Hello,

We sell ready-to-fly model aircraft under our own brand and want our own digital mini servo, made under contract. It moves a control surface through a pushrod. We need 50,000 a year.

At 6 V it must give 0.45 N·m at stall and turn 60 degrees in 0.125 s or less. It must also hold a steady 1.4 kg pull on a pushrod hooked 11 mm from the shaft. Travel should be settable to 80 degrees each way, with no more than 1 degree of lost motion at the arm. Our receivers supply 4.8 to 6 V, and each servo may draw 7 W. They send ordinary pulses or S.BUS.

It drops into trays with an opening of 37.5 × 15.5 mm. It hangs on four rubber grommets at 42.5 × 7.5 mm, with 4.3 mm necks and 1.8 mm grooves. We have 21 mm below the mounting face and 18 mm above it, screw heads included. The complete servo may weigh 30 g.

The shaft needs the 25-tooth Futaba-pattern spline, 5.9 mm across, so that our other arms fit. Pushrods hook into 1.2 mm holes and may leave to any of the four sides. Owners want shorter throws too, and the arm must swing within 15 mm of the shaft. The lead is 300 mm long with a Futaba J plug.

It flies at −10 to 45 °C in damp, dusty air and should last 100 flying hours. A jammed surface must not burn it out. Owners should be able to replace stripped gears with a small cross-head screwdriver. Please leave a flat place on top for our label, at least 6 × 10 mm.

The maker is a general small-drives factory. It has machining, gear hobbing from module 0.3 up, pressing, die casting, sintering, plastics and rubber moulding, and board assembly. Its suppliers cover motors, bearings, fasteners, springs, cable and film.

Regards,
Product manager, model aircraft

# The design

**What 0.45 N·m means inside a 15 mm case**

The tray opening sets the width. A case 15 mm wide leaves 0.25 mm a side, and 1 mm walls leave 13 mm for the gears. At stall the pushrod pulls 0.45 / 0.0111 = 41 N at the arm's outer hole. The steady 1.4 kg is 13.7 N, or 0.152 N·m, about a third of stall. So the teeth must survive stall as a short peak and work at a third of it.

**Motor and ratio**

I choose a coreless motor, 12 mm across and 12 mm long. An iron-cored motor would fit, but its heavier rotor reverses more slowly. The coreless one gives 3.2 mN·m at stall and 20,000 rpm free.

Four spur stages of 60:8, 33:9, 33:8 and 21:12 make 198.5:1. With 75% for the gears and 97% for lead and bridge, stall torque is 3.2 × 198.5 × 0.75 × 0.97 = 462 mN·m. Free speed is 20,000 / 198.5 = 101 rpm, or 605°/s. Less 10% for drag and speeding up, that is 545°/s.

Three stages would lose strength in the last mesh. Even with 7.5:1 in both faster stages, the last would need 3.5:1. Against a wheel with a pitch circle of 11.55 mm that means a pinion of 3.3 mm, or 8 teeth of module 0.41 instead of 12 of 0.55. At the same tooth force the root stress rises by about a third, past what moulded teeth bear at a stall.

**Folding the train over the motor**

With every gear on its own axis in one line, the centres add up to 30.7 mm. Half a motor and half an output wheel bring that to 43 mm, too long for the opening. So the first and third gears share one pin, and the second gear stands in front of it. The motor and output axes are then 16.1 mm apart and the case is 35.5 mm long.

The second gear's pin falls only 0.5 mm from the motor's axis. A small turret on the deck bridges the motor pinion and carries that pin, and the second gear is hollow underneath to sit over it.

The middle pin is hardened steel, 1.5 mm across, with 9.8 mm free between its sockets. At stall the output mesh pushes with 0.45 N·m / 5.43 mm = 83 N and the second gear with 0.28 N·m / 5.43 mm = 52 N, roughly the same way. I estimate that they bend the pin to about 600 MPa, which hardened steel bears. The upper socket reaches down into a dish in the third gear to keep this length short.

**Teeth: nylon, acetal and one brass pinion**

The two slowest gears hold about 1.1 cm³. In glass-filled nylon that is 1.5 g; the same shapes in steel would weigh about 8.5 g and take the servo past 30 g. The three slow gears are therefore moulded in PA6-GF30. I estimate their root stress at stall at up to 125 MPa, against about 145 MPa allowed for short peaks. That is close enough to need a test. Damp and warmth lower the limit, so it has to be worked out for damp nylon at 45 °C; if it falls below 125 MPa, the teeth must be wider. The fast first gear is unfilled acetal, because it runs against both brass and nylon.

The motor pinion is module 0.2. At module 0.3, which the shop could hob, a wheel of the same 12 mm would have 40 teeth and the first stage would fall from 7.5:1 to 5:1. So the pinion is parted from drawn brass rod and pressed on the motor's knurl.

Moulded gears need room to run freely. I allow 0.025 mm of backlash and, in a bore left as moulded, 0.04 mm of play; less would make some gears bind. With that play in all three bores the horn would have an estimated 1.3° of lost motion, of which the second gear's bore makes 0.2° and the third's 0.62°. These two bores are therefore moulded undersize and reamed to 1.02 and 1.52 mm, which halves their play to 0.02 mm. Backlash then makes 0.43° and the first, second and third bores 0.05°, 0.1° and 0.31°, together 0.89°.

**Output shaft, feedback and stops**

The output gear, journal and spline are one moulding on two ball bearings. The 6 × 10 × 2.5 bearing sits in the top case. The 4 × 7 × 2 bearing sits inside the output wheel on a boss of the deck, so it adds no height. Their middles are 8.95 mm apart. If rod and tooth forces point the same way, the upper bearing carries 64 + 13 = 77 N. If they oppose each other, the lower carries 23 + 70 = 93 N. The supplier must confirm both static ratings.

The shaft of a potentiometer under the deck reaches straight into a flatted hole in the output gear. A geared sensor would add backlash to the feedback. Two small ribs crush against the flat and take up the fit.

A lug on the gear meets ribs in the top case at ±95°, inside the potentiometer's 220°. At stall it presses with 0.45 N·m / 5.75 mm = 78 N on about 3 mm², or 26 MPa. The controller stops 5° short of the ribs.

The horn is moulded acetal with four arms and holes at 6.1, 8.6 and 11.1 mm. At the hub's edge a stalled arm sees 41 N × 7.15 mm / 9.65 mm³ = 30 MPa.

**Three shells and four long screws**

The middle case carries the deck, with gears above and motor, potentiometer and board below. It has to be open at both ends, so there is a top case and a thin bottom cover. All three are moulded in PA6-GF30, which suits 50,000 a year and puts seats, sockets and ribs into the same shot. Most walls have 0.6° of draft, and screw holes in the middle case are cored from both ends. Four 1.6 × 22 screws run from the cover into the top case and clamp the three shells. Gears and pins keep 0.2 mm of end room, which the first and third gears share, so the screws can't pinch them.

The tabs are 1.8 mm thick to fit the grommets' grooves. Bearing seats and sockets must hold 0.02 mm, finer than ordinary moulding, so their core pins are sized on the first mouldings.

**Board and wires**

The board is 17.25 × 12.4 mm and lies behind the motor. A foam pad in the cover presses it against ledges, so no solder joint holds it. Its bridge is laid out for 2 A and the motor stalls at 1.15 A. The controller cuts the drive to a third after the horn has been blocked for a second.

Two short wires arch from the motor to the board, and three come in loops from the potentiometer. The lead leaves through a rubber bush low in the rear wall. No wire crosses a moving joint.

**Putting it together and opening it again**

The motor, with its pinion on, is glued in from below, keyed so that it goes in one way only. The potentiometer, wired board and bush follow. Pins and gears go in from above in the order first, second, output, third, and are greased. The top case closes over them, then the cover and screws, the label, the horn and its screw.

An owner removes the horn and four screws, holds the loosened bottom cover in place and lifts the top case to reach the four moulded gears. A new output gear brings fresh crush ribs, and has to be sold with its lower bearing pressed in. The motor is glued, so neither it nor its pinion is a service part.

**Check against the brief**

- Stall torque: to be tested at room temperature, missed at 45 °C. The calculated 0.462 N·m at 6 V is only 3% over the target and rests on the 75% assumed for the gears. Warm copper has 10% more resistance, which leaves 0.42 N·m. The train needs about 7% more reduction, which still turns 60° in 0.12 s.
- Speed: met by calculation, 60° in 0.11 s.
- Steady 1.4 kg: to be tested. It needs 0.152 N·m, and a third of stall is 0.154 N·m, which leaves almost no margin. Motor heat and wear over 100 hours are open too; the tooth flanks wear under full steady load, and the teeth bear occasional stalls, not a life of them. We need your load cycle to work out that wear.
- Travel: met mechanically, ±90°; the firmware has to make it settable.
- Lost motion: to be tested, about 0.9° by calculation against 1°. The 0.1° left has to cover the ball bearings' own play and the spread of moulding and reaming. Output centres 0.02 mm too wide alone add 0.17°, so they must be held closer, or the third gear's bore reamed closer to its pin. Before release, samples must stay within 1° and still run freely in cold and damp.
- Supply: met for voltage; at 4.8 V stall torque falls to about 0.37 N·m. Power is to be tested at room temperature: at stall a nominal motor and 10 mA for the electronics draw 6 V × 1.16 A = 7.0 W, right at the limit. It is missed at −10 °C, where copper has 12% less resistance and they draw about 7.9 W. The controller must limit the drive there, which isn't in the model yet.
- Commands: to be tested. Pulses and S.BUS both reach the controller by the signal wire, and its firmware has to read them.
- Tray: to be tested. The body is 35.5 × 15 mm, but the lead bush makes it 37.25 mm long lower down. With the wires bent beside it, the servo has to go in tilted, lead end first. The grommet pattern is as given.
- Height: met, 19 mm below the tabs' underside and 16.3 mm above it, over the horn screw. That leaves 1.7 mm above for the grommets' flanges.
- Mass: met, 25.8 g; to be weighed on samples.
- Spline, plug and lead: met, 25 teeth 5.9 mm across and 300 mm of lead with a Futaba J plug.
- Horn: met, it swings within 13 mm and has four arms with three throws, in 1.2 mm holes.
- Temperature, damp and dust: to be tested. The seams have only stepped lips; the upper one is left out beside two of the wheels, and the lower one runs along part of the sides. The shaft has no seal, and its bearings are open. If dust gets in, the upper one must be shielded, which makes it 3 mm wide.
- Jammed surface: to be tested. There is no fuse or current sensor. After the cut to a third, 6.9 W / 9 = 0.77 W still heats the winding; its temperature at 45 °C has to be worked out, and the cut deepened if that is too high.
- Gear replacement: met for the four moulded gears, if the spare output gear comes with its bearing; missed for the motor pinion. Would you accept as its spare a complete middle case with motor, board and lead, plus a fresh output gear? It changes with the same screwdriver, but costs the owner a good part of a new servo; we need your answer before release.
- Label: met, 7.2 × 12 mm.

design.py (build123d, millimetres) builds the pieces and their assembly, and ends with product, the parts list, where each made piece names the folder of its shop programs. Its other words: bodies: what moves as one, the first standing still; joins: how the copies of a body hold; joints: a tree, each at 0 in the pose drawn; stops: copies that meet at the end of a range; couples: gears, screws, belts and cables; cables: drawn only; order: each copy with the way it comes from, and how far; show: about six seconds of the product at work; yearly: how many are made in a year; spec: the ratings, loads, sizes and flows of such a product; drives: what moves each axis; tools: tool points with their payload; tolerances: datums, sizes and fits that matter, by piece. Part 1 of 2:

FILE: design.py
"""Digital mini servo, 35.5 x 15 x 28.6: coreless motor, four plastic spur stages (198.5 : 1), two ball bearings, 0.45 N m at 6 V."""

from math import acos, cos, degrees, hypot, pi, radians, sin, sqrt, tan

from build123d import *


# ---- Case. x runs toward the output end (the rear); the case pieces are drawn at their height above the floor.
CASE_L, CASE_W, CASE_H = 35.5, 15, 28.6
CORNER_R = 1
WALL = 1
DRAFT = 0.6
COVER_Z = 1.6  # seam of bottom cover and middle case
COVER_EDGE_R = 0.7
SEAM_Z = 16.2  # seam of middle case and top case
SEAM_BREAK = 0.1  # the broken edge that shows at each seam
LIP_T, LIP_H, LIP_PLAY, LIP_DRAFT = 0.7, 0.6, 0.05, 3  # locating lips in both seams
SCREW_X, SCREW_Y = 15.9, 5.65  # case screws
POST_R = 1.7  # corner posts round them
LEAD_IN, PIN_LEAD_IN = 0.3, 0.1  # chamfers at seats, and at the small holes

# ---- Top case
TAB_Z, TAB_T, TAB_SPAN, TAB_R, TAB_BLEND = 19, 1.8, 48.5, 0.7, 0.4
SLOT_PITCH_X, SLOT_PITCH_Y, SLOT_D, SLOT_MOUTH = 42.5, 7.5, 4.3, 2.3  # take the usual mini servo grommets
SHOULDER = [(-18, 24.2), (-9.3, 26.7), (-8.8, 27.4), (10.3, 27.4), (18, 24.3)]  # x, z along the side walls
CROWN = [(-16.2, 24.2), (-13.8, 28), (-11.1, 28), (-11, CASE_H), (13.2, CASE_H), (15.6, 24.2)]  # x, z
CROWN_W, CROWN_DRAFT = 13.2, 3
SHOULDER_R, CROWN_R = 0.3, 0.15
CROWN_ROOM = [(-15.2, 23), (-13.2, 27), (-10, 27), (-9.7, 27.3), (12.7, 27.3), (15, 23)]  # x, z inside
LABEL_X, LABEL_L, LABEL_W, LABEL_RECESS = -6.75, 7.5, 12.3, 0.3
LABEL_T, LABEL_R, LABEL_PLAY = 0.2, 0.3, 0.15
BOSS_D, BOSS_H, BOSS_R, BOSS_HOLE = 12, 0.4, 0.3, 7.4

# ---- Gear train, from the output back to the motor: three greased gears of filled nylon, the fast one of acetal, a brass pinion.
# At stall the roots, notch and friction included, bear up to 125 MPa in the nylon and 75 in the acetal; VDI 2736 allows 145 and 85 for short peaks.
# The steady load is a third of that. The contact ratios are 1.22 to 1.34, and stay over 1.1 with the centres 0.04 too wide.
# Module, pinion teeth, wheel teeth, centres, the pinion's shift in modules, tip diameters of pinion and wheel
MESH_4 = (0.55, 12, 21, 9.3, 0.25, 8.06, 12.56)  # third gear to output gear
MESH_3 = (0.35, 8, 33, 7.3, 0.45, 3.73, 12.16)  # second gear to third
MESH_2 = (0.35, 9, 33, 7.3, 0.5, 4.12, 11.8)  # first gear to second
MESH_1 = (0.2, 8, 60, 6.8, 0.75, 2.19, 12.18)  # motor to first gear
PRESSURE_ANGLE, ROOT_CLEAR = 20, 0.25  # degrees, modules
OUTPUT_X = 7
MIDDLE_X = OUTPUT_X - MESH_4[3]  # pin of the first and third gear
FRONT_X = MIDDLE_X - MESH_3[3]  # pin of the second gear
MOTOR_X = MIDDLE_X - MESH_1[3]
# Ground core pins form bores, sockets and seats, with their centres held to 0.02. Pins, bearings and the motor's boss sit without play.
# Teeth and bores have the least play that mouldings run freely with. In all three bores it would make 1.3 degrees of lost motion at the horn,
# so the second and third gear's bores are moulded undersize and reamed, which brings it to 0.9.
BACKLASH, BORE_PLAY, REAMED_PLAY, PIN_PRESS = 0.025, 0.04, 0.02, 0.01
MIDDLE_PIN_D, MIDDLE_PIN_L, MIDDLE_PIN_Z = 1.5, 14, 12.7
FRONT_PIN_D, FRONT_PIN_L, FRONT_PIN_Z = 1, 11, 16.4
END_FLOAT = 0.2  # room over every gear and pin, so that the case screws can't clamp them
WHEEL_GAP, TIP_GAP = 0.5, 0.15  # between wheels that overlap, as they rest on their thrust faces; round a wheel's tips
GATE_WELL_D, GATE_WELL_H, GATE_ANGLES = 1.2, 0.3, (0, 120, 240)  # wells that sink the stubs of the pin gates
FIRST_GATE_R, SECOND_GATE_R, THIRD_GATE_R, SPLINE_GATE_R = 2.7, 3.8, 2.9, 1.8

# Heights in the gear room
DECK_Z, DECK_T, THRUST_H = 13.1, 1.2, 0.2
DECK_TOP, CEILING = DECK_Z + DECK_T, 25.8
FIRST_Z, FIRST_FACE = DECK_TOP + THRUST_H, 1
SECOND_Z, SECOND_FACE = FIRST_Z + FIRST_FACE + WHEEL_GAP, 1.2
FIRST_TOP, THIRD_Z = SECOND_Z + SECOND_FACE + END_FLOAT, SECOND_Z + SECOND_FACE + WHEEL_GAP
OUTPUT_WHEEL_Z, OUTPUT_FACE = 17.1, 4.3
THIRD_WHEEL_Z, THIRD_FACE = OUTPUT_WHEEL_Z + OUTPUT_FACE + WHEEL_GAP, 3.55
GEAR_TOP = CEILING - END_FLOAT
TURRET_R, TURRET_FOOT_R, TURRET_ROOM_Z, TURRET_TOP = 2.1, 3.4, 15.8, 16.6  # the bridge over the motor pinion
FRONT_SOCKET_R, MIDDLE_SOCKET_R, FRONT_SOCKET_TOP = 1.4, 1.8, 18.2
SECOND_HOLLOW_R, SECOND_WEB_R, SECOND_HUB_R, SECOND_NECK_R, SECOND_WEB_T = 2.3, 3.05, 2.5, 2, 0.9
THIRD_COLLAR_R, THIRD_RIM_R, THIRD_DISH_Z = 1.2, 4, 24.1  # the middle pin's upper socket reaches down into the third wheel's dish
WHEEL_CORE = 1.1  # hollow in the output wheel, above its bearing
LIP_GAP_XS = (FRONT_X - 2.6, MIDDLE_X + 3.2)  # the middle case's lip is left out beside the first and second wheel

# ---- Output shaft. Bearings: bore, outside, width
UPPER_BEARING, UPPER_BEARING_Z = (6, 10, 2.5), CEILING
LOWER_BEARING, LOWER_BEARING_Z = (4, 7, 2), OUTPUT_WHEEL_Z
UPPER_PRESS, LOWER_PRESS, RING_T = 0.05, 0.025, 0.5  # on the outer rings, lighter inside the wheel's teeth; the inner rings are a push fit, size for size
SPLINE_TEETH, SPLINE_D, SPLINE_ROOT = 25, 5.9, 5.35  # Futaba 25T servo spline
SPLINE_PRESS = 0.02  # the horn's socket is so much smaller, a push fit by hand
SPLINE_Z, SPLINE_TOP = 29, 32
TRAVEL = 95  # to each stop
LUG_R, LUG_TOP = 6.2, 25.2  # stop lug
LUG_ANGLE, STOP_ANGLE, INNER_RING_ANGLE = 15, 18, 55  # half the lug, a whole stop rib, half the bearing's shoulder

# ---- Horn
HORN_ANGLE = -48
HORN_SPAN, HORN_T, HORN_TOP, HORN_Z = 26, 1.8, 33.1, 29.3
HORN_TIP_R, HORN_TAPER, HORN_ROOT_R, HORN_EDGE, HORN_HUB_D = 1.8, 8, 1.2, 0.1, 7.9
HORN_HOLE_D, HORN_HOLES = 1.2, (6.1, 8.6, 11.1)
RIM_D, RIM_BORE, RIM_H, RIM_BLEND, GUSSET_T, GUSSET_L = 7.1, 5.9, 1, 0.3, 0.5, 0.7

# ---- Thread-forming screws: diameter, pitch, length, head diameter, head height
HORN_SCREW = (2.6, 0.9, 8, 5.3, 2.2)
CASE_SCREW = (1.6, 0.5, 22, 2.8, 0.7)
POT_SCREW = (1.6, 0.5, 4, 2.8, 0.7)
PILOT = 0.85  # pilot holes in filled nylon, times the screw's diameter
SCREW_CLEAR, SCREW_SEAT_Z = 1.75, 0.8

# ---- Motor, potentiometer, board and lead
MOTOR_D, MOTOR_L, MOTOR_EDGE, MOTOR_BOSS_D, MOTOR_BOSS_H = 12, 12, 0.9, 3.5, 1
MOTOR_Z, MOTOR_FLOAT = DECK_Z - MOTOR_L, 0.2  # it stands beside the board, shut in between deck and cover
GLUE_GAP = 0.1  # the boss centres the motor, and glue fills the cradle
MOTOR_KEY_R, MOTOR_KEY_W, MOTOR_KEY_Z, MOTOR_KEY_H = 7, 4, 2, 2.6  # the brush cap's plastic key lies in a slot of the cradle
TAG_L, TAG_Y, TAG_Z = 1.2, 1.2, 4.3  # two solder tags on the key
MOTOR_SHAFT_D = 0.8
PINION_Z, PINION_FACE, PINION_BORE, PINION_LEAD_IN = DECK_TOP, 1.3, 0.8, 0.05
PINION_BORE_BAND = [0, 0.02]  # gauged, so that the knurl always bites
KNURL_D = 0.84  # over the straight knurl at the motor shaft's end, which is drawn smooth
CRADLE_Z, CRADLE_WALL, RIB_T = 2.4, 1.3, 0.9
CRADLE_X = MOTOR_X + MOTOR_D / 2 + CRADLE_WALL
POT_W, POT_H, POT_PILOT_D, POT_PILOT_H = 9, 4, 3.4, 0.8
POT_SHAFT_D, POT_FIT, POT_FLAT, POT_FLAT_Z, POT_SHAFT_TOP = 2, 0.02, 0.5, 19.5, 23.4  # the flat lies POT_FLAT from the axis
CRUSH, CRUSH_R, CRUSH_PITCH = 0.04, 0.15, 1.1  # two ribs that the flat crushes, so that the potentiometer has no lost motion
POT_EAR_X, POT_EAR_T, POT_EAR_R = 6.2, 0.8, 1.6
POT_PITCH, POT_TERMINAL_L, POT_TERMINAL_Z = 2, 1.2, 0.5
POT_Z = DECK_Z - POT_H
PAD_L, PAD_W, PAD_T, PAD_R = 8, 6, 2, 0.8  # stuck in the cover; squeezed by 30%, it presses the board on its ledges
BOARD_W, BOARD_T, BOARD_Z = 12.4, 0.8, 2.4  # side walls, cradle and rear screw posts locate it within 0.2
BOARD_FRONT_X, BOARD_REAR_X, BOARD_CORNER = CRADLE_X + 0.05, 15.5, 2.8
BOARD_TOP = BOARD_Z + BOARD_T
LEDGE_XS = (OUTPUT_X - 3.5, OUTPUT_X + 3.5)  # ribs that key the potentiometer and end as the board's ledges
MOTOR_PAD_X, MOTOR_PAD_Y, POT_PAD_X, POT_PAD_Y, LEAD_PAD_X, LEAD_PAD_PITCH = 1.2, 5.1, 9.5, -4, 14.2, 1.6
BOARD_HOLES = {  # solder holes: diameter and places
    "M1": (0.8, [(MOTOR_PAD_X, side * MOTOR_PAD_Y) for side in (1, -1)]),
    "RV1": (0.7, [(POT_PAD_X + k * POT_PITCH, POT_PAD_Y) for k in (-1, 0, 1)]),
    "J1": (0.8, [(LEAD_PAD_X, k * LEAD_PAD_PITCH) for k in (-1, 0, 1)]),
}
WIRE_D, WIRE_PITCH, LEAD_Z = 1.2, 1.25, BOARD_TOP + 0.65
LEAD_BEND_R, LEAD_TURN, LEAD_RUN = 5.2, 70, 4  # outside, the lead curves round behind the case
NOTCH_W, NOTCH_H, NOTCH_ANGLE = 5.6, 3.9, 88
BUSH_FLANGE, BUSH_NOSE, BUSH_COLLAR, BUSH_SLOT = 0.8, 1.9, 0.6, 1.15
BUSH_SQUEEZE = 0.35  # the cover squeezes the bush by this, and the bush grips the wires
MOTOR_WIRE_D, MOTOR_LOOP_Z = 0.7, 5.6
SENSOR_WIRE_D, SENSOR_LOOP_R = 0.6, 2  # the loops let the board come out of the case
PLUG_L, PLUG_W, PLUG_H, PLUG_PITCH = 14, 7.9, 2.6, 2.54  # Futaba J plug for 0.64 square pins

SLOPE = tan(radians(DRAFT))
FOOT_INSET = (SEAM_Z - COVER_Z) * SLOPE  # the middle case narrows by this toward the cover
SCREW_PLACES = [(sx * SCREW_X, sy * SCREW_Y) for sx in (-1, 1) for sy in (-1, 1)]
REAR_WALL_X = CASE_L / 2 - FOOT_INSET - WALL  # inside, at the lead
BUSH_END_X = REAR_WALL_X + WALL + BUSH_NOSE
FROM_BASE = (Align.CENTER, Align.CENTER, Align.MIN)


# ---------------------------------------------------------------- sketches and features used more than once
def level(z):
    return Plane.XY.offset(z)


def polar(r, angle):
    return r * cos(radians(angle)), r * sin(radians(angle))


def case_outline(z, inset=0.0):
    with BuildSketch(level(z)) as outline:
        RectangleRounded(CASE_L - 2 * inset, CASE_W - 2 * inset, CORNER_R)
    return outline.sketch


def inside_walls(bottom, top, inset, post_r, draft=DRAFT):
    """What lies inside the case walls and round the four screw posts; it narrows upward."""
    top_r = post_r + (top - bottom) * tan(radians(draft))
    with BuildPart(mode=Mode.PRIVATE) as room:
        with BuildSketch(level(bottom)):
            Rectangle(CASE_L - 2 * inset, CASE_W - 2 * inset)
        extrude(amount=top - bottom, taper=draft)
        with BuildSketch(level(top)):
            with GridLocations(2 * (SCREW_X + 2), 2 * (SCREW_Y + 2), 2, 2):
                RectangleRounded(4 + 2 * top_r, 4 + 2 * top_r, top_r)
        extrude(amount=bottom - top, taper=draft, mode=Mode.SUBTRACT)
    return room.part


def side_profile(points, floor, drop=0.0):
    """The area between a line of (x, z) points and the height floor."""
    with BuildSketch(Plane.XZ) as profile:
        Polygon((points[0][0], floor), (points[-1][0], floor), *[(x, z - drop) for x, z in reversed(points)], align=None)
    return profile.sketch


def turned(points, x=0.0, y=0.0):
    """The solid of a half section of (radius, z) points, about the upright through x, y."""
    with BuildPart(mode=Mode.PRIVATE) as body:
        with BuildSketch(Plane.XZ):
            Polygon(*points, align=None)
        revolve(axis=Axis.Z)
    return body.part.moved(Location((x, y)))


def blind_hole(d, mouth, end, x=0.0, y=0.0, lead=LEAD_IN):
    """A hole from the height mouth to the height end, with a lead-in."""
    way = 1 if end > mouth else -1
    return turned([(0, mouth), (d / 2 + lead, mouth), (d / 2, mouth + way * lead), (d / 2, end), (0, end)], x, y)


def sector(z, r0, r1, start, end, x=0.0):
    with BuildSketch(level(z).shift_origin((x, 0, z))) as area:
        with BuildLine():
            ThreePointArc(polar(r0, start), polar(r0, (start + end) / 2), polar(r0, end))
            Line(polar(r0, end), polar(r1, end))
            ThreePointArc(polar(r1, end), polar(r1, (start + end) / 2), polar(r1, start))
            Line(polar(r1, start), polar(r0, start))
        make_face()
    return area.sketch


def involute(angle):
    return tan(angle) - angle


def root_round(base_r, root_r, gap):
    """The radius at which a full round on the root circle meets the flanks. gap: half the space's angle at the base circle."""
    centre_r = root_r / (1 - sin(gap))
    if gap > 0 and centre_r * cos(gap) < base_r:  # inside the base circle the flanks are radial
        return centre_r * cos(gap)
    for _ in range(20):
        centre_r = root_r + base_r * (gap + involute(acos(base_r / centre_r)))
    return hypot(base_r, sqrt(centre_r**2 - base_r**2) - (centre_r - root_r))


def teeth(z, module, count, shift, tip_r, root_r):
    """Involute teeth, one of them on +x, each thinned by half the backlash; the roots are full rounds, tangent to the flanks."""
    alpha = radians(PRESSURE_ANGLE)
    base_r = module * count / 2 * cos(alpha)
    at_base = (pi / 2 + 2 * shift * tan(alpha) - BACKLASH / 2 / module) / count + involute(alpha)
    foot_r = root_round(base_r, root_r, pi / count - at_base)
    radii = [foot_r + (tip_r - foot_r) * (k / 7) ** 1.5 for k in range(8)]
    flank = [(r, degrees(at_base - involute(acos(min(base_r / r, 1))))) for r in radii]
    step = 360 / count
    rising, falling = [polar(r, -half) for r, half in flank], [polar(r, half) for r, half in reversed(flank)]
    with BuildLine(mode=Mode.PRIVATE) as tooth:
        Spline(*rising)
        ThreePointArc(rising[-1], (tip_r, 0), falling[0])
        Spline(*falling)
        ThreePointArc(falling[-1], polar(root_r, step / 2), polar(foot_r, step - flank[0][1]))
    with BuildSketch(level(z)) as outline:
        add(Face(Wire([edge.rotate(Axis.Z, k * step) for k in range(count) for edge in tooth.edges()])))
    return outline.sketch


def wheel_shift(mesh):
    """The wheel's profile shift that fills the mesh's centre distance."""
    module, pinion, wheel, centres, pinion_shift = mesh[:5]
    alpha = radians(PRESSURE_ANGLE)
    working = acos(module * (pinion + wheel) / 2 * cos(alpha) / centres)
    return (involute(working) - involute(alpha)) * (pinion + wheel) / (2 * tan(alpha)) - pinion_shift


def wheel_teeth(z, mesh):
    module, _, count, centres, _, pinion_d, wheel_d = mesh
    return teeth(z, module, count, wheel_shift(mesh), wheel_d / 2, centres - pinion_d / 2 - ROOT_CLEAR * module)


def pinion_teeth(z, mesh):
    module, count, _, centres, shift, pinion_d, wheel_d = mesh
    return teeth(z, module, count, shift, pinion_d / 2, centres - wheel_d / 2 - ROOT_CLEAR * module)


def pinion_angle(mesh, wheel_angle, toward):
    """How a pinion stands in mesh with its wheel; toward is its direction from the wheel."""
    return toward + 180 - 180 / mesh[1] - (wheel_angle - toward) * mesh[2] / mesh[1]


def serrations(z, press=0.0, turn=0.0):
    step = 360 / SPLINE_TEETH
    corners = [(SPLINE_ROOT, -0.42), (SPLINE_D, -0.08), (SPLINE_D, 0.08), (SPLINE_ROOT, 0.42)]
    with BuildSketch(level(z)) as outline:
        Polygon(*[polar((d - press) / 2, turn + (k + part) * step) for k in range(SPLINE_TEETH) for d, part in corners], align=None)
    return outline.sketch


def flatted_hole(z):
    """The hole for the potentiometer's shaft end, with the crush ribs on its flat."""
    with BuildSketch(level(z)) as outline:
        Circle(POT_SHAFT_D / 2 + POT_FIT)
        with Locations((POT_FLAT + POT_FIT, 0)):
            Rectangle(POT_SHAFT_D, 2 * POT_SHAFT_D, align=(Align.MIN, Align.CENTER), mode=Mode.SUBTRACT)
        with Locations((POT_FLAT - CRUSH + CRUSH_R, 0)), GridLocations(0, CRUSH_PITCH, 1, 2):
            Circle(CRUSH_R, mode=Mode.SUBTRACT)
    return outline.sketch


# ---------------------------------------------------------------- case
def crown(profile, width, edge_r=0.0):
    """The raised middle of the top case, or the room under it; width holds at the top."""
    floor = profile[0][1] - 0.5
    spread = (CASE_H - floor) * tan(radians(CROWN_DRAFT))
    with BuildPart(mode=Mode.PRIVATE) as block:
        with BuildSketch(level(floor)):
            Rectangle(CASE_L, width + 2 * spread)
        extrude(amount=CASE_H - floor + 1, taper=CROWN_DRAFT)
        extrude(side_profile(profile, floor), amount=CASE_W, both=True, mode=Mode.INTERSECT)
        if edge_r:
            fillet([e for e in block.edges() if e.center().Z > floor + 0.1 and not (e.length < 0.6 * width and abs(e.center().Y) < 1)], edge_r)
    return block.part


def top_case_room():
    """The gear room, under shoulders and crown."""
    with BuildPart(mode=Mode.PRIVATE) as room:
        extrude(side_profile(SHOULDER, SEAM_Z, drop=1.2 * WALL), amount=CASE_W, both=True)
        add(crown(CROWN_ROOM, CROWN_W - 2 * WALL))
        add(inside_walls(SEAM_Z, CASE_H, WALL, POST_R), mode=Mode.INTERSECT)
        # Two stop ribs for the output gear's lug, tied to roof and side walls
        for start in (TRAVEL + LUG_ANGLE, -TRAVEL - LUG_ANGLE - STOP_ANGLE):
            extrude(sector(THIRD_WHEEL_Z, UPPER_BEARING[1] / 2 + LEAD_IN, CASE_W, start, start + STOP_ANGLE, OUTPUT_X), amount=CASE_H - THIRD_WHEEL_Z, dir=(0, 0, 1), mode=Mode.SUBTRACT)
    return room.part


def tab_plate():
    """Both tabs, with the blends that rise from them into the end walls."""
    with BuildPart(mode=Mode.PRIVATE) as plate:
        extrude(case_outline(TAB_Z), amount=TAB_T + 2 * TAB_BLEND, taper=DRAFT)
        with Locations((0, 0, TAB_Z)):
            Box(2 * TAB_SPAN, 2 * CASE_W, TAB_T, align=FROM_BASE)
        fillet([e for e in plate.edges(Select.NEW) if e.center().Z > TAB_Z + TAB_T / 2], TAB_BLEND)
        with BuildSketch(level(TAB_Z)):
            RectangleRounded(TAB_SPAN, CASE_W, TAB_R)
        extrude(amount=TAB_T + 2 * TAB_BLEND, taper=DRAFT, mode=Mode.INTERSECT)
    return plate.part


def make_top_case():
    roof, middle_mouth = CROWN_ROOM[3][1], THIRD_DISH_Z + END_FLOAT
    with BuildPart() as case:
        # Walls and shoulders
        extrude(case_outline(TAB_Z), amount=CASE_H - TAB_Z, taper=DRAFT)
        extrude(side_profile(SHOULDER, TAB_Z), amount=CASE_W, both=True, mode=Mode.INTERSECT)
        fillet([e for e in case.edges() if e.bounding_box().min.Z > TAB_Z + 1 and (e.length < CASE_W - 1 or abs(e.center().Y) > 1)], SHOULDER_R)
        extrude(case_outline(SEAM_Z), amount=TAB_Z - SEAM_Z)
        chamfer(case.edges().group_by(Axis.Z)[0], SEAM_BREAK)
        # Mounting tabs with their open slots
        add(tab_plate())
        with BuildSketch(level(TAB_Z)):
            with GridLocations(SLOT_PITCH_X, SLOT_PITCH_Y, 2, 2):
                Circle(SLOT_D / 2)
            with GridLocations(TAB_SPAN, SLOT_PITCH_Y, 2, 2):
                Rectangle(TAB_SPAN - SLOT_PITCH_X, SLOT_MOUTH)
        extrude(amount=TAB_T, mode=Mode.SUBTRACT)
        fillet([e for e in case.edges().filter_by(lambda e: abs((e % 0).Z) > 0.9) if abs(e.center().X) > TAB_SPAN / 2 - 0.1 and abs(e.center().Y) < SLOT_PITCH_Y / 2 + SLOT_MOUTH], SHOULDER_R)
        # Crown, label recess and output boss
        add(crown(CROWN, CROWN_W, CROWN_R))
        with Locations((LABEL_X, 0, CASE_H - LABEL_RECESS)):
            Box(LABEL_L, LABEL_W, LABEL_RECESS, align=FROM_BASE, mode=Mode.SUBTRACT)
        with Locations((OUTPUT_X, 0, CASE_H)):
            Cylinder(BOSS_D / 2, BOSS_H, align=FROM_BASE)
        fillet(case.edges().group_by(Axis.Z)[-1], BOSS_R)
        # Gear room
        add(top_case_room(), mode=Mode.SUBTRACT)
        # Seat of the upper bearing, pin bosses and the rib that ties them
        with BuildSketch(level(UPPER_BEARING_Z)):
            with Locations((OUTPUT_X, 0)):
                Circle(UPPER_BEARING[1] / 2 + 1.1 * WALL)
            with Locations((FRONT_X, 0)):
                Circle(FRONT_SOCKET_R + 0.2)
                Rectangle(OUTPUT_X - FRONT_X, RIB_T, align=(Align.MIN, Align.CENTER))
        extrude(amount=roof + 0.2 - UPPER_BEARING_Z)
        with Locations((MIDDLE_X, 0, middle_mouth)):
            Cone(MIDDLE_SOCKET_R, MIDDLE_SOCKET_R + 0.1, roof + 0.2 - middle_mouth, align=FROM_BASE)
        add(blind_hole(UPPER_BEARING[1] - UPPER_PRESS, UPPER_BEARING_Z, UPPER_BEARING_Z + UPPER_BEARING[2], OUTPUT_X), mode=Mode.SUBTRACT)
        with Locations((OUTPUT_X, 0, UPPER_BEARING_Z)):
            Cylinder(BOSS_HOLE / 2, CASE_H, align=FROM_BASE, mode=Mode.SUBTRACT)
        for x, d, mouth, top in ((MIDDLE_X, MIDDLE_PIN_D, middle_mouth, MIDDLE_PIN_Z + MIDDLE_PIN_L), (FRONT_X, FRONT_PIN_D, CEILING, FRONT_PIN_Z + FRONT_PIN_L)):
            add(blind_hole(d, mouth, top + END_FLOAT, x, lead=2 * PIN_LEAD_IN), mode=Mode.SUBTRACT)
        # Screw holes: a clearance lead, then the pilot
        pilot_r, tip = PILOT * CASE_SCREW[0] / 2, SCREW_SEAT_Z + CASE_SCREW[2]
        for x, y in SCREW_PLACES:
            add(turned([(0, SEAM_Z), (SCREW_CLEAR / 2 + 0.02, SEAM_Z), (SCREW_CLEAR / 2, SEAM_Z + 1.8), (pilot_r + 0.02, SEAM_Z + 2.2), (pilot_r - 0.03, tip + 0.5), (0, tip + 0.5)], x, y), mode=Mode.SUBTRACT)
    return case.part


def middle_case_room():
    """The room under the deck, less the ribs and bosses that stand in it."""
    with BuildPart(mode=Mode.PRIVATE) as room:
        add(inside_walls(COVER_Z, DECK_Z, FOOT_INSET + WALL, POST_R))
        # Motor cradle, the rib opposite, and the boss under the middle pin
        with BuildSketch(level(DECK_Z)):
            Polygon((MOTOR_X - 3, -7), (CRADLE_X - 4.1, -7), (CRADLE_X, -3.1), (CRADLE_X, 3.1), (CRADLE_X - 4.1, 7), (MOTOR_X - 3, 7), align=None)
        extrude(amount=CRADLE_Z - DECK_Z, taper=DRAFT, mode=Mode.SUBTRACT)
        with BuildSketch(level(DECK_Z)):
            with Locations((-CASE_L / 2, 0)):
                Rectangle(CASE_L / 2 + MOTOR_X - MOTOR_D / 2 + 1, RIB_T + 0.2, align=(Align.MIN, Align.CENTER))
        extrude(amount=CRADLE_Z - DECK_Z, taper=DRAFT, mode=Mode.SUBTRACT)
        with Locations((MIDDLE_X, 0, MIDDLE_PIN_Z - WALL)):
            Cylinder(MIDDLE_SOCKET_R, DECK_Z - MIDDLE_PIN_Z + WALL, align=FROM_BASE, mode=Mode.SUBTRACT)
        seat_r, edge = MOTOR_D / 2 + GLUE_GAP, MOTOR_EDGE
        add(turned([(0, DECK_Z), (seat_r - edge, DECK_Z), (seat_r, DECK_Z - edge), (seat_r + (DECK_Z - edge - CRADLE_Z) * SLOPE, CRADLE_Z), (0, CRADLE_Z)], MOTOR_X))
        # Slot for the motor's key; it opens downward as a lead-in
        with BuildSketch(Plane.YZ.offset(MOTOR_X)):
            with Locations((0, CRADLE_Z)):
                Trapezoid(MOTOR_KEY_W + 2 * LEAD_IN, MOTOR_KEY_Z + MOTOR_KEY_H + LEAD_IN - CRADLE_Z, 84, align=(Align.CENTER, Align.MIN))
        extrude(amount=CRADLE_X - MOTOR_X)
        # Ribs that key the potentiometer and end as ledges for the board
        with BuildSketch(level(DECK_Z)):
            with Locations(*[(x, side * (POT_W / 2 + 0.05 + 1.5)) for x in LEDGE_XS for side in (-1, 1)]):
                Rectangle(RIB_T + 0.2, 3)
        extrude(amount=BOARD_TOP - DECK_Z, taper=DRAFT, mode=Mode.SUBTRACT)
        # Boss for the potentiometer's screw, tied to the rear wall
        with BuildSketch(level(DECK_Z)):
            with Locations((OUTPUT_X + POT_EAR_X, 0)):
                Circle(POT_EAR_R)
                Rectangle(CASE_L / 2 - OUTPUT_X - POT_EAR_X, RIB_T, align=(Align.MIN, Align.CENTER))
        extrude(amount=POT_EAR_T - POT_H, taper=DRAFT, mode=Mode.SUBTRACT)
    return room.part


def pinion_room():
    """The seat of the motor's boss, and the room above it under the turret."""
    seat_r = MOTOR_BOSS_D / 2
    return turned([(0, DECK_Z), (seat_r + 0.2, DECK_Z), (seat_r, DECK_Z + 0.2), (seat_r, DECK_TOP), (MESH_1[5] / 2 + 0.25, TURRET_ROOM_Z), (0, TURRET_ROOM_Z)], MOTOR_X)


def make_middle_case():
    boss_r, boss_top = LOWER_BEARING[0] / 2, LOWER_BEARING_Z + LOWER_BEARING[2]
    with BuildPart() as case:
        extrude(case_outline(SEAM_Z), amount=COVER_Z - SEAM_Z, taper=DRAFT)
        chamfer(case.edges().group_by(Axis.Z)[0], SEAM_BREAK)
        add(middle_case_room(), mode=Mode.SUBTRACT)
        # Lip for the top case, and the deck inside it
        add(inside_walls(SEAM_Z, SEAM_Z + LIP_H, WALL + LIP_PLAY, POST_R + LIP_PLAY, LIP_DRAFT))
        add(inside_walls(DECK_TOP, SEAM_Z + 1, WALL + LIP_T, POST_R + LIP_T - 0.2, -DRAFT), mode=Mode.SUBTRACT)
        # Lip and walls make way for the first and second wheel
        with Locations((sum(LIP_GAP_XS) / 2, 0, SEAM_Z)):
            Box(LIP_GAP_XS[1] - LIP_GAP_XS[0], CASE_W, LIP_H, align=FROM_BASE, mode=Mode.SUBTRACT)
        with BuildSketch(level(DECK_TOP)):
            with Locations((sum(LIP_GAP_XS) / 2, 0)):
                Rectangle(LIP_GAP_XS[1] - LIP_GAP_XS[0], MESH_1[6] + 3 * TIP_GAP)
        extrude(amount=SEAM_Z - DECK_TOP, taper=-DRAFT, mode=Mode.SUBTRACT)
        # Turret over the motor pinion, open toward the first gear; it carries the front pin
        add(turned([(0, DECK_TOP), (TURRET_FOOT_R, DECK_TOP), (TURRET_R, SECOND_Z - 0.3), (TURRET_R, TURRET_TOP), (FRONT_SOCKET_R, TURRET_TOP), (FRONT_SOCKET_R, FRONT_SOCKET_TOP), (0, FRONT_SOCKET_TOP)], FRONT_X))
        with Locations((MIDDLE_X, 0, DECK_TOP)):
            Cylinder(MESH_1[6] / 2 + TIP_GAP, FRONT_SOCKET_TOP - DECK_TOP, align=FROM_BASE, mode=Mode.SUBTRACT)
        add(pinion_room(), mode=Mode.SUBTRACT)
        add(blind_hole(FRONT_PIN_D - PIN_PRESS, FRONT_SOCKET_TOP, FRONT_PIN_Z, FRONT_X, lead=PIN_LEAD_IN), mode=Mode.SUBTRACT)
        # Thrust pad and socket of the middle pin
        with Locations((MIDDLE_X, 0, DECK_TOP)):
            Cylinder(MIDDLE_SOCKET_R, THRUST_H, align=FROM_BASE)
        add(blind_hole(MIDDLE_PIN_D - PIN_PRESS, FIRST_Z, MIDDLE_PIN_Z, MIDDLE_X, lead=PIN_LEAD_IN), mode=Mode.SUBTRACT)
        # Boss of the lower bearing; the potentiometer's pilot and shaft enter it from below
        add(turned([(0, DECK_TOP), (boss_r + 0.95, DECK_TOP), (boss_r + 0.45, LOWER_BEARING_Z), (boss_r, LOWER_BEARING_Z), (boss_r, boss_top - LEAD_IN), (boss_r - LEAD_IN, boss_top), (0, boss_top)], OUTPUT_X))
        add(blind_hole(POT_PILOT_D + 0.04, DECK_Z, DECK_Z + POT_PILOT_H + 0.1, OUTPUT_X), mode=Mode.SUBTRACT)
        with Locations((OUTPUT_X, 0, DECK_Z)):
            Cone(POT_SHAFT_D / 2 + 0.18, POT_SHAFT_D / 2 + 0.11, boss_top - DECK_Z, align=FROM_BASE, mode=Mode.SUBTRACT)
        add(blind_hole(PILOT * POT_SCREW[0], POT_Z + POT_EAR_T, POT_Z + POT_SCREW[2] + 0.5, OUTPUT_X + POT_EAR_X, lead=PIN_LEAD_IN), mode=Mode.SUBTRACT)
        # Screw holes, cored from both ends
        waist_r, waist_z = SCREW_CLEAR / 2, (COVER_Z + SEAM_Z) / 2
        for x, y in SCREW_PLACES:
            add(turned([(0, COVER_Z), (waist_r + FOOT_INSET / 2, COVER_Z), (waist_r, waist_z), (waist_r + FOOT_INSET / 2, SEAM_Z), (0, SEAM_Z)], x, y), mode=Mode.SUBTRACT)
        # Notch for the lead bush
        with BuildSketch(Plane.YZ.offset(REAR_WALL_X - 0.5)):
            with Locations((0, COVER_Z)):
                Trapezoid(NOTCH_W, NOTCH_H, NOTCH_ANGLE, align=(Align.CENTER, Align.MIN))
        extrude(amount=2 * WALL, mode=Mode.SUBTRACT)
    return case.part


def make_bottom_cover():
    inset, head_r = FOOT_INSET + WALL, CASE_SCREW[3] / 2 + 0.15
    with BuildPart() as cover:
        extrude(case_outline(COVER_Z, FOOT_INSET), amount=-COVER_Z, taper=DRAFT)
        fillet(cover.edges().group_by(Axis.Z)[0], COVER_EDGE_R)
        # Lips along the sides, and the floor between them
        add(inside_walls(COVER_Z, COVER_Z + LIP_H, inset + LIP_PLAY, POST_R + LIP_PLAY, LIP_DRAFT))
        add(inside_walls(WALL, COVER_Z + 1, inset + LIP_T, POST_R + LIP_T, 0), mode=Mode.SUBTRACT)
        for start, side in ((MOTOR_X + 3.5, Align.MAX), (SCREW_X - POST_R - LIP_T - 0.5, Align.MIN)):
            with Locations((start, 0, COVER_Z)):
                Box(CASE_L, CASE_W, 2, align=(side, Align.CENTER, Align.MIN), mode=Mode.SUBTRACT)
        # Pocket for the motor's end
        with Locations((MOTOR_X, 0, MOTOR_Z - MOTOR_FLOAT)):
            Cylinder(MOTOR_D / 2 + LEAD_IN, COVER_Z, align=FROM_BASE, mode=Mode.SUBTRACT)
        # Corner notches for the screw heads
        with BuildSketch():
            with Locations(*SCREW_PLACES):
                Circle(head_r)
            with GridLocations(2 * (SCREW_X + 1), 2 * (SCREW_Y + 1), 2, 2):
                Rectangle(3.6, 3.6)
        extrude(amount=SCREW_SEAT_Z, mode=Mode.SUBTRACT)
        with Locations(*SCREW_PLACES):
            Cylinder(SCREW_CLEAR / 2, COVER_Z, align=FROM_BASE, mode=Mode.SUBTRACT)
    return cover.part


def make_label():
    with BuildPart() as label:
        with BuildSketch():
            RectangleRounded(LABEL_L - 2 * LABEL_PLAY, LABEL_W - 2 * LABEL_PLAY, LABEL_R)
        extrude(amount=LABEL_T)
    return label.part


# ---------------------------------------------------------------- gears, each on its own axis at its height
def gear_bore(pin_d, bottom, top, play=BORE_PLAY):
    r = (pin_d + play) / 2
    return turned([(0, bottom), (r + 0.1, bottom), (r, bottom + 0.1), (r, top), (0, top)])


def gate_wells(r, face, way):
    """Three wells on a circle, sunk into the face at that height; way is 1 into an underside, -1 into a top."""
    floor = face + way * GATE_WELL_H
    return [turned([(0, face), (GATE_WELL_D / 2, face), (GATE_WELL_D / 2 - 0.05, floor), (0, floor)], *polar(r, angle)) for angle in GATE_ANGLES]


def make_motor_pinion():
    """Usually hobbed, but the finest hob is module 0.3, so it is cut from drawn pinion rod"""
    with BuildPart() as pinion:
        extrude(pinion_teeth(0, MESH_1), amount=PINION_FACE)
        add(blind_hole(PINION_BORE, 0, PINION_FACE, lead=PINION_LEAD_IN), mode=Mode.SUBTRACT)
    return pinion.part


def make_first_gear():
    wheel_top = FIRST_Z + FIRST_FACE
    with BuildPart() as gear:
        extrude(wheel_teeth(FIRST_Z, MESH_1), amount=FIRST_FACE)
        extrude(pinion_teeth(wheel_top, MESH_2), amount=FIRST_TOP - wheel_top)
        add(gear_bore(MIDDLE_PIN_D, FIRST_Z, FIRST_TOP), mode=Mode.SUBTRACT)
        add(gate_wells(FIRST_GATE_R, FIRST_Z, 1), mode=Mode.SUBTRACT)
    return gear.part


def make_second_gear():
    wheel_top, neck_top, seat = SECOND_Z + SECOND_FACE, THIRD_WHEEL_Z - WHEEL_GAP, FRONT_SOCKET_TOP
    web = TURRET_TOP + 0.3
    web_top = web + SECOND_WEB_T
    with BuildPart() as gear:
        extrude(wheel_teeth(SECOND_Z, MESH_2), amount=SECOND_FACE)
        add(turned([(0, wheel_top), (SECOND_WEB_R, wheel_top), (SECOND_WEB_R - 0.05, web_top), (SECOND_HUB_R, web_top), (SECOND_HUB_R - 0.05, seat + 0.6),
                    (SECOND_NECK_R + 0.05, seat + 1.2), (SECOND_NECK_R, neck_top), (0, neck_top)]))
        extrude(pinion_teeth(neck_top, MESH_3), amount=GEAR_TOP - neck_top)
        # Hollow over the turret and its pin socket
        add(turned([(0, SECOND_Z), (SECOND_HOLLOW_R + 0.05, SECOND_Z), (SECOND_HOLLOW_R, web), (FRONT_SOCKET_R + 0.3, web), (FRONT_SOCKET_R + 0.25, seat), (0, seat)]), mode=Mode.SUBTRACT)
        add(gear_bore(FRONT_PIN_D, seat, GEAR_TOP, REAMED_PLAY), mode=Mode.SUBTRACT)
        add(gate_wells(SECOND_GATE_R, SECOND_Z, 1), mode=Mode.SUBTRACT)
    return gear.part


def make_third_gear():
    wheel_top = THIRD_WHEEL_Z + THIRD_FACE
    with BuildPart() as gear:
        extrude(pinion_teeth(THIRD_Z, MESH_4), amount=THIRD_WHEEL_Z - THIRD_Z)
        extrude(wheel_teeth(THIRD_WHEEL_Z, MESH_3), amount=THIRD_FACE)
        with Locations((0, 0, FIRST_TOP)):
            Cylinder(THIRD_COLLAR_R, THIRD_Z - FIRST_TOP, align=FROM_BASE)  # stands on the first gear
        # The dish; the middle of its floor is the thrust face, and the gates lie outside that
        add(turned([(0, THIRD_DISH_Z), (THIRD_RIM_R - 0.3, THIRD_DISH_Z), (THIRD_RIM_R, wheel_top), (0, wheel_top)]), mode=Mode.SUBTRACT)
        add(gear_bore(MIDDLE_PIN_D, FIRST_TOP, THIRD_DISH_Z, REAMED_PLAY), mode=Mode.SUBTRACT)
    return gear.part


def make_output_gear():
    wheel_top, bearing_top = OUTPUT_WHEEL_Z + OUTPUT_FACE, LOWER_BEARING_Z + LOWER_BEARING[2]
    journal_r = UPPER_BEARING[0] / 2
    with BuildPart() as gear:
        extrude(wheel_teeth(OUTPUT_WHEEL_Z, MESH_4), amount=OUTPUT_FACE)
        # Journal for the upper bearing, and the spline
        add(turned([(0, wheel_top), (journal_r + 0.05, wheel_top), (journal_r, UPPER_BEARING_Z), (journal_r, SPLINE_Z - 0.5), (SPLINE_D / 2 + 0.01, SPLINE_Z), (0, SPLINE_Z)]))
        extrude(serrations(SPLINE_Z, turn=HORN_ANGLE), amount=SPLINE_TOP - SPLINE_Z)
        add(turned([(SPLINE_ROOT / 2 - 0.05, SPLINE_TOP), (journal_r, SPLINE_TOP - 0.37), (journal_r, SPLINE_TOP)]), mode=Mode.SUBTRACT)
        # Stop lug, and the shoulder for the upper bearing's inner ring; neither comes round to the third gear
        extrude(sector(wheel_top, journal_r - 0.5, LUG_R, -LUG_ANGLE, LUG_ANGLE), amount=LUG_TOP - wheel_top, dir=(0, 0, 1))
        extrude(sector(wheel_top, journal_r - 0.5, journal_r + RING_T - 0.05, -INNER_RING_ANGLE, INNER_RING_ANGLE), amount=GEAR_TOP - wheel_top, dir=(0, 0, 1))
        # Bearing seat; the wheel is cored above it, clear of the inner ring
        add(blind_hole(LOWER_BEARING[1] - LOWER_PRESS, LOWER_BEARING_Z, bearing_top), mode=Mode.SUBTRACT)
        relief_r, relief_top = LOWER_BEARING[1] / 2 - RING_T, bearing_top + WHEEL_CORE
        add(turned([(0, bearing_top), (relief_r, bearing_top), (relief_r - 0.1, relief_top), (0, relief_top)]), mode=Mode.SUBTRACT)
        # Flatted hole for the potentiometer, and the horn screw's pilot
        extrude(flatted_hole(relief_top), amount=POT_SHAFT_TOP + 1.5 * END_FLOAT - relief_top, mode=Mode.SUBTRACT)
        with Locations((0, 0, relief_top)):
            Cone(POT_SHAFT_D / 2 + LEAD_IN, 0, POT_SHAFT_D / 2 + LEAD_IN, align=FROM_BASE, mode=Mode.SUBTRACT)
        pilot_r, floor = PILOT * HORN_SCREW[0] / 2, HORN_TOP - HORN_SCREW[2] - 0.6
        add(turned([(0, SPLINE_TOP), (HORN_SCREW[0] / 2 + 0.05, SPLINE_TOP), (pilot_r + 0.03, SPLINE_TOP - 0.5), (pilot_r - 0.05, floor), (0, floor)]), mode=Mode.SUBTRACT)
        add(gate_wells(SPLINE_GATE_R, SPLINE_TOP, -1), mode=Mode.SUBTRACT)
    return gear.part


def make_horn():
    plate_z, tip = HORN_TOP - HORN_T, HORN_SPAN / 2 - HORN_TIP_R
    along, across = polar(HORN_TIP_R, 90 - HORN_TAPER)
    root = across + (tip + along) * tan(radians(HORN_TAPER))
    with BuildPart() as horn:
        with BuildSketch(level(plate_z)) as arms:
            with PolarLocations(0, 4):
                Polygon((0, -root), (tip + along, -across), (tip + along, across), (0, root), align=None)
            with PolarLocations(tip, 4):
                Circle(HORN_TIP_R)
            fillet(arms.vertices().sort_by_distance((0, 0, 0))[:4], HORN_ROOT_R)
            for radius in HORN_HOLES:
                with PolarLocations(radius, 4):
                    Circle(HORN_HOLE_D / 2, mode=Mode.SUBTRACT)
        extrude(amount=HORN_T)
        chamfer(horn.faces().sort_by(Axis.Z)[-1].outer_wire().edges(), HORN_EDGE)
        with Locations((0, 0, HORN_Z)):
            Cylinder(HORN_HUB_D / 2, plate_z - HORN_Z, align=FROM_BASE)
        # Rim round the screw head, blended into the arms, with a gusset between each two
        with Locations((0, 0, HORN_TOP)):
            Cylinder(RIM_D / 2, RIM_H, align=FROM_BASE)
        fillet(horn.edges(Select.LAST).filter_by(GeomType.CIRCLE).filter_by(lambda e: abs(e.radius - RIM_D / 2) < 0.01).sort_by(Axis.Z)[0], RIM_BLEND)
        for angle in range(45, 360, 90):
            with BuildSketch(Plane.XZ.rotated((0, 0, angle))):
                Polygon((RIM_D / 2 - 0.2, HORN_TOP), (RIM_D / 2 + GUSSET_L, HORN_TOP), (RIM_D / 2 - 0.2, HORN_TOP + RIM_H), align=None)
            extrude(amount=GUSSET_T / 2, both=True)
        with Locations((0, 0, HORN_TOP)):
            Cylinder(RIM_BORE / 2, RIM_H, align=FROM_BASE, mode=Mode.SUBTRACT)
        # Spline socket with its lead-in, and the screw's hole
        extrude(serrations(HORN_Z, SPLINE_PRESS), amount=SPLINE_TOP - HORN_Z, mode=Mode.SUBTRACT)
        add(turned([(0, HORN_Z), (SPLINE_D / 2 + 0.08, HORN_Z), (SPLINE_ROOT / 2 - 0.05, HORN_Z + 0.35), (0, HORN_Z + 0.35)]), mode=Mode.SUBTRACT)
        Cylinder(HORN_SCREW[0] / 2 + 0.1, HORN_TOP, align=FROM_BASE, mode=Mode.SUBTRACT)
    return horn.part


# ---------------------------------------------------------------- board, pad and bush
def board_corners():
    """The board's outline; its rear corners are cut back to lie against the screw posts."""
    side = [(BOARD_REAR_X, BOARD_W / 2 - BOARD_CORNER), (BOARD_REAR_X - BOARD_CORNER, BOARD_W / 2), (BOARD_FRONT_X, BOARD_W / 2)]
    return side + [(x, -y) for x, y in reversed(side)]


def make_control_board():
    with BuildPart() as board:
        with BuildSketch():
            Polygon(*board_corners(), align=None)
            for d, places in BOARD_HOLES.values():
                with Locations(*places):
                    Circle(d / 2, mode=Mode.SUBTRACT)
        extrude(amount=BOARD_T)
    return board.part


def make_insulating_pad():
    with BuildPart() as pad:
        with BuildSketch():
            RectangleRounded(PAD_L, PAD_W, PAD_R)
        extrude(amount=PAD_T)
    return pad.part


def make_lead_bush():
    """Along +x from the inside of the rear wall, standing on z = 0; its neck fills the notch."""
    wall = WALL + 0.06
    with BuildPart() as bush:
        with BuildSketch(Plane.YZ):
            Trapezoid(NOTCH_W, NOTCH_H + BUSH_SQUEEZE, NOTCH_ANGLE, align=(Align.CENTER, Align.MIN))
        extrude(amount=wall)
        for start, length, taper in ((0, -BUSH_FLANGE, 0), (wall, BUSH_NOSE + WALL - wall, 12)):
            with BuildSketch(Plane.YZ.offset(start)):
                RectangleRounded(NOTCH_W + 2 * BUSH_COLLAR, NOTCH_H + BUSH_SQUEEZE + BUSH_COLLAR, 0.5, align=(Align.CENTER, Align.MIN))
            extrude(amount=length, taper=taper)
        with BuildSketch(Plane.YZ):
            with Locations((0, LEAD_Z - COVER_Z)):
                SlotCenterToCenter(2 * WIRE_PITCH, BUSH_SLOT)
        extrude(amount=4, both=True, mode=Mode.SUBTRACT)
    return bush.part


# ---------------------------------------------------------------- bought parts
def make_motor():
    """The can, its front face at z = 0, with the bearing boss, and the brush cap's key with its two solder tags."""
    r = MOTOR_D / 2
    with BuildPart() as can:
        add(turned([(0, -MOTOR_L), (r - 0.2, -MOTOR_L), (r, 0.2 - MOTOR_L), (r, -MOTOR_EDGE), (r - MOTOR_EDGE, 0), (MOTOR_BOSS_D / 2, 0), (MOTOR_BOSS_D / 2, MOTOR_BOSS_H), (0, MOTOR_BOSS_H)]))
        with Locations((0, 0, MOTOR_KEY_Z - DECK_Z)):
            Box(MOTOR_KEY_R, MOTOR_KEY_W, MOTOR_KEY_H, align=(Align.MIN, Align.CENTER, Align.MIN))
        with Locations(*[(MOTOR_KEY_R + TAG_L / 2, side * TAG_Y, TAG_Z - DECK_Z) for side in (-1, 1)]):
            Box(TAG_L, 0.8, 0.3)
        with Locations((0, 0, 1 - MOTOR_L)):
            Cylinder(MOTOR_SHAFT_D / 2 + 0.01, MOTOR_L + MOTOR_BOSS_H, align=FROM_BASE, mode=Mode.SUBTRACT)
    return can.part


def make_motor_shaft():
    start, knurl = 1.05 - MOTOR_L, PINION_Z - DECK_Z
    with BuildPart() as shaft:
        with Locations((0, 0, start)):
            Cylinder(MOTOR_SHAFT_D / 2, knurl - start, align=FROM_BASE)
        with Locations((0, 0, knurl)):
            Cylinder(KNURL_D / 2, PINION_FACE, align=FROM_BASE)
        chamfer(shaft.edges().sort_by(Axis.Z)[-1], PINION_LEAD_IN)
    return shaft.part


def make_potentiometer():
    """The body, its back at z = 0, with pilot, mounting ear and three terminals."""
    with BuildPart() as pot:
        with BuildSketch():
            RectangleRounded(POT_W, POT_W, 0.4)
        extrude(amount=POT_H)
        Cylinder(POT_PILOT_D / 2, POT_H + POT_PILOT_H, align=FROM_BASE)
        with BuildSketch():
            with Locations((POT_EAR_X / 2, 0)):
                SlotCenterToCenter(POT_EAR_X, 2 * POT_EAR_R)
            with Locations((POT_EAR_X, 0)):
                Circle(SCREW_CLEAR / 2, mode=Mode.SUBTRACT)
        extrude(amount=POT_EAR_T)
        with Locations(*[(-(POT_W + POT_TERMINAL_L) / 2, k * POT_PITCH, POT_TERMINAL_Z) for k in (-1, 0, 1)]):
            Box(POT_TERMINAL_L, 0.8, 0.3)
        with Locations((0, 0, 1)):
            Cylinder(POT_SHAFT_D / 2 + 0.02, POT_H, align=FROM_BASE, mode=Mode.SUBTRACT)
    return pot.part


def make_potentiometer_shaft():
    with BuildPart() as shaft:
        with Locations((0, 0, 1.05)):
            Cylinder(POT_SHAFT_D / 2, POT_SHAFT_TOP - POT_Z - 1.05, align=FROM_BASE)
        chamfer(shaft.edges().sort_by(Axis.Z)[-1], 0.25)
        with Locations((POT_FLAT + 1, 0, POT_FLAT_Z - POT_Z)):
            Box(2, POT_SHAFT_D, POT_SHAFT_TOP, align=FROM_BASE, mode=Mode.SUBTRACT)
    return shaft.part


def make_inner_ring(bore, outside, width):
    with BuildPart() as ring:
        Cylinder(bore / 2 + RING_T, width, align=FROM_BASE)
        Cylinder(bore / 2, width, align=FROM_BASE, mode=Mode.SUBTRACT)
    return ring.part


def make_outer_ring(bore, outside, width):
    """With its balls and cage as one band"""
    r0, r1, r2 = bore / 2 + RING_T + 0.03, outside / 2 - RING_T, outside / 2
    with BuildPart() as ring:
        add(turned([(r0, 0.15), (r1, 0.15), (r1, 0), (r2, 0), (r2, width), (r1, width), (r1, width - 0.15), (r0, width - 0.15)]))
    return ring.part


def make_gear_pin(d, length):
    with BuildPart() as pin:
        Cylinder(d / 2, length, align=FROM_BASE)
        chamfer(pin.edges().filter_by(GeomType.CIRCLE), PIN_LEAD_IN)
    return pin.part


def make_screw(d, pitch, length, head_d, head_h):
    """A domed head with a cross recess on z = 0; the shank points to -z."""
    r, cross = head_d / 2, 0.27 * head_d
    with BuildPart() as screw:
        with BuildSketch(Plane.XZ):
            with BuildLine():
                Polyline((0, head_h), (0, -length), (0.35 * d, -length), (d / 2, pitch - length), (d / 2, 0), (r, 0), (r, 0.55 * head_h))
                ThreePointArc((r, 0.55 * head_h), (0.6 * r, 0.85 * head_h), (0, head_h))
            make_face()
        revolve(axis=Axis.Z)
        for plane in (Plane.XZ, Plane.YZ):
            with BuildSketch(plane):
                Polygon((-cross, head_h), (-0.2 * cross, head_h - 1.2 * cross), (0.2 * cross, head_h - 1.2 * cross), (cross, head_h), align=None)
            extrude(amount=0.055 * head_d, both=True, mode=Mode.SUBTRACT)
        with Locations((0, 0, head_h - 1.2 * cross)):
            Cone(0.1 * cross, 0.55 * cross, 1.2 * cross, align=FROM_BASE, mode=Mode.SUBTRACT)
    return screw.part

def make_plug():
    """Lying along +y; the wires enter at y = 0."""
    with BuildPart() as plug:
        Box(PLUG_W, PLUG_L, PLUG_H, align=(Align.CENTER, Align.MIN, Align.MIN))
        with Locations((-PLUG_W / 2, PLUG_L, 0)):
            Box(1, PLUG_L / 2, 0.8, align=(Align.MAX, Align.MAX, Align.MIN))  # key rib, on the signal side
        with Locations(*[(k * PLUG_PITCH, 0, PLUG_H / 2) for k in (-1, 0, 1)]):
            Box(1.7, 3, 1.7, mode=Mode.SUBTRACT)
            with Locations((0, PLUG_L, 0)):
                Box(0.9, 14, 0.9, mode=Mode.SUBTRACT)
    return plug.part


# ---------------------------------------------------------------- the servo
def on_lead(turn, run, left):
    """The place in plan after the lead has turned so far and run on straight, so far left of its middle."""
    (x, y), (dx, dy) = polar(LEAD_BEND_R - left, turn - 90), polar(run, turn)
    return BUSH_END_X + x + dx, LEAD_BEND_R + y + dy


def tapping(screw, finish):
    d, pitch, length, head_d, head_h = screw
    return {"bought": f"tapping screw for plastics {d} x {length}, cross recess, head {head_d} x {head_h}", "material": "steel", "finish": finish,
            "threads": [{"male": True, "d": d, "pitch": -pitch, "from": [0, 0, 0], "to": [0, 0, -length]}]}


def hinge(name, x, z):
    return {"name": name, "type": "hinge", "on": "case", "moves": name, "at": [x, 0, z], "axis": [0, 0, 1]}


def lead_wire(k, colour):
    """One of the lead's three wires, from its pad through the bush and round to the plug."""
    y = k * WIRE_PITCH
    return {"d": WIRE_D, "finish": colour, "through": [
        ["case", [LEAD_PAD_X, k * LEAD_PAD_PITCH, LEAD_Z], [1, -0.4 * k, 0]],
        ["case", [REAR_WALL_X - BUSH_FLANGE, y, LEAD_Z], [1, 0, 0]],
        ["case", [BUSH_END_X, y, LEAD_Z], [1, 0, 0]],
        ["case", [*on_lead(LEAD_TURN / 2, 0, y), LEAD_Z - 0.3], [*polar(1, LEAD_TURN / 2), -0.2]],
        ["case", [*on_lead(LEAD_TURN, 0, 1.2 * y), LEAD_Z - 1.3], [*polar(1, LEAD_TURN + 12 * k), -0.4]],
        ["case", [*on_lead(LEAD_TURN, LEAD_RUN + 1, k * PLUG_PITCH), PLUG_H / 2], [*polar(1, LEAD_TURN), 0]]]}


def sensor_wire(k, colour):
    """From a terminal of the potentiometer, in a loop toward the motor and back, to its hole in the board."""
    x0, y0, z0, r = OUTPUT_X - POT_W / 2 - POT_TERMINAL_L, k * POT_PITCH, POT_Z + POT_TERMINAL_Z, SENSOR_LOOP_R
    x1, y1, z1 = POT_PAD_X + k * POT_PITCH, POT_PAD_Y + 2 * r + (k + 1) * (SENSOR_WIRE_D + 0.1), z0 - 2 * r
    return {"d": SENSOR_WIRE_D, "finish": colour, "through": [
        ["case", [x0, y0, z0], [-1, 0, 0]],
        ["case", [x0 - r, (y0 + y1) / 2, z0 - r], [0, (y1 - y0) / (2 * r), -1]],
        ["case", [x0, y1, z1], [1, 0, 0]],
        ["case", [x1 - r, y1, z1], [1, 0, 0]],
        ["case", [x1, POT_PAD_Y + r, z1], [0, -1, 0]],
        ["case", [x1, POT_PAD_Y, BOARD_TOP], [0, 0, -1]]]}


def motor_wire(side, colour):
    """From a tag of the motor, in an arch to its hole in the board."""
    x0, y0, y1 = MOTOR_X + MOTOR_KEY_R + TAG_L, side * TAG_Y, side * MOTOR_PAD_Y
    dx, dy = MOTOR_PAD_X - x0, y1 - y0
    return {"d": MOTOR_WIRE_D, "finish": colour, "through": [
        ["case", [x0, y0, TAG_Z], [dx, dy, 2 * hypot(dx, dy)]],
        ["case", [x0 + 0.47 * dx, y0 + 0.47 * dy, MOTOR_LOOP_Z], [dx, dy, 0]],
        ["case", [MOTOR_PAD_X, y1, BOARD_TOP], [0, 0, -1]]]}


THIRD_ANGLE = pinion_angle(MESH_4, 0, 180)
SECOND_ANGLE = pinion_angle(MESH_3, THIRD_ANGLE, 180)
FIRST_ANGLE = pinion_angle(MESH_2, SECOND_ANGLE, 0)
MOTOR_ANGLE = pinion_angle(MESH_1, FIRST_ANGLE, 180)
CASE_PLASTIC = {"material": "PA6-GF30", "finish": "#34363b plastic"}
MOTOR = "coreless DC motor 12 x 12, knurled shaft 0.8, keyed brush cap, 6 V, 20000 rpm, 3.2 mN m and 1.15 A at stall"
POTENTIOMETER = "servo potentiometer 9 mm, 5k linear, 220 deg, flatted shaft 2"
ROD_HOLE = [OUTPUT_X + HORN_HOLES[-1] * cos(radians(HORN_ANGLE)), HORN_HOLES[-1] * sin(radians(HORN_ANGLE)), HORN_TOP - HORN_T / 2]
UP, DOWN = [0, 0, 1], [0, 0, -1]
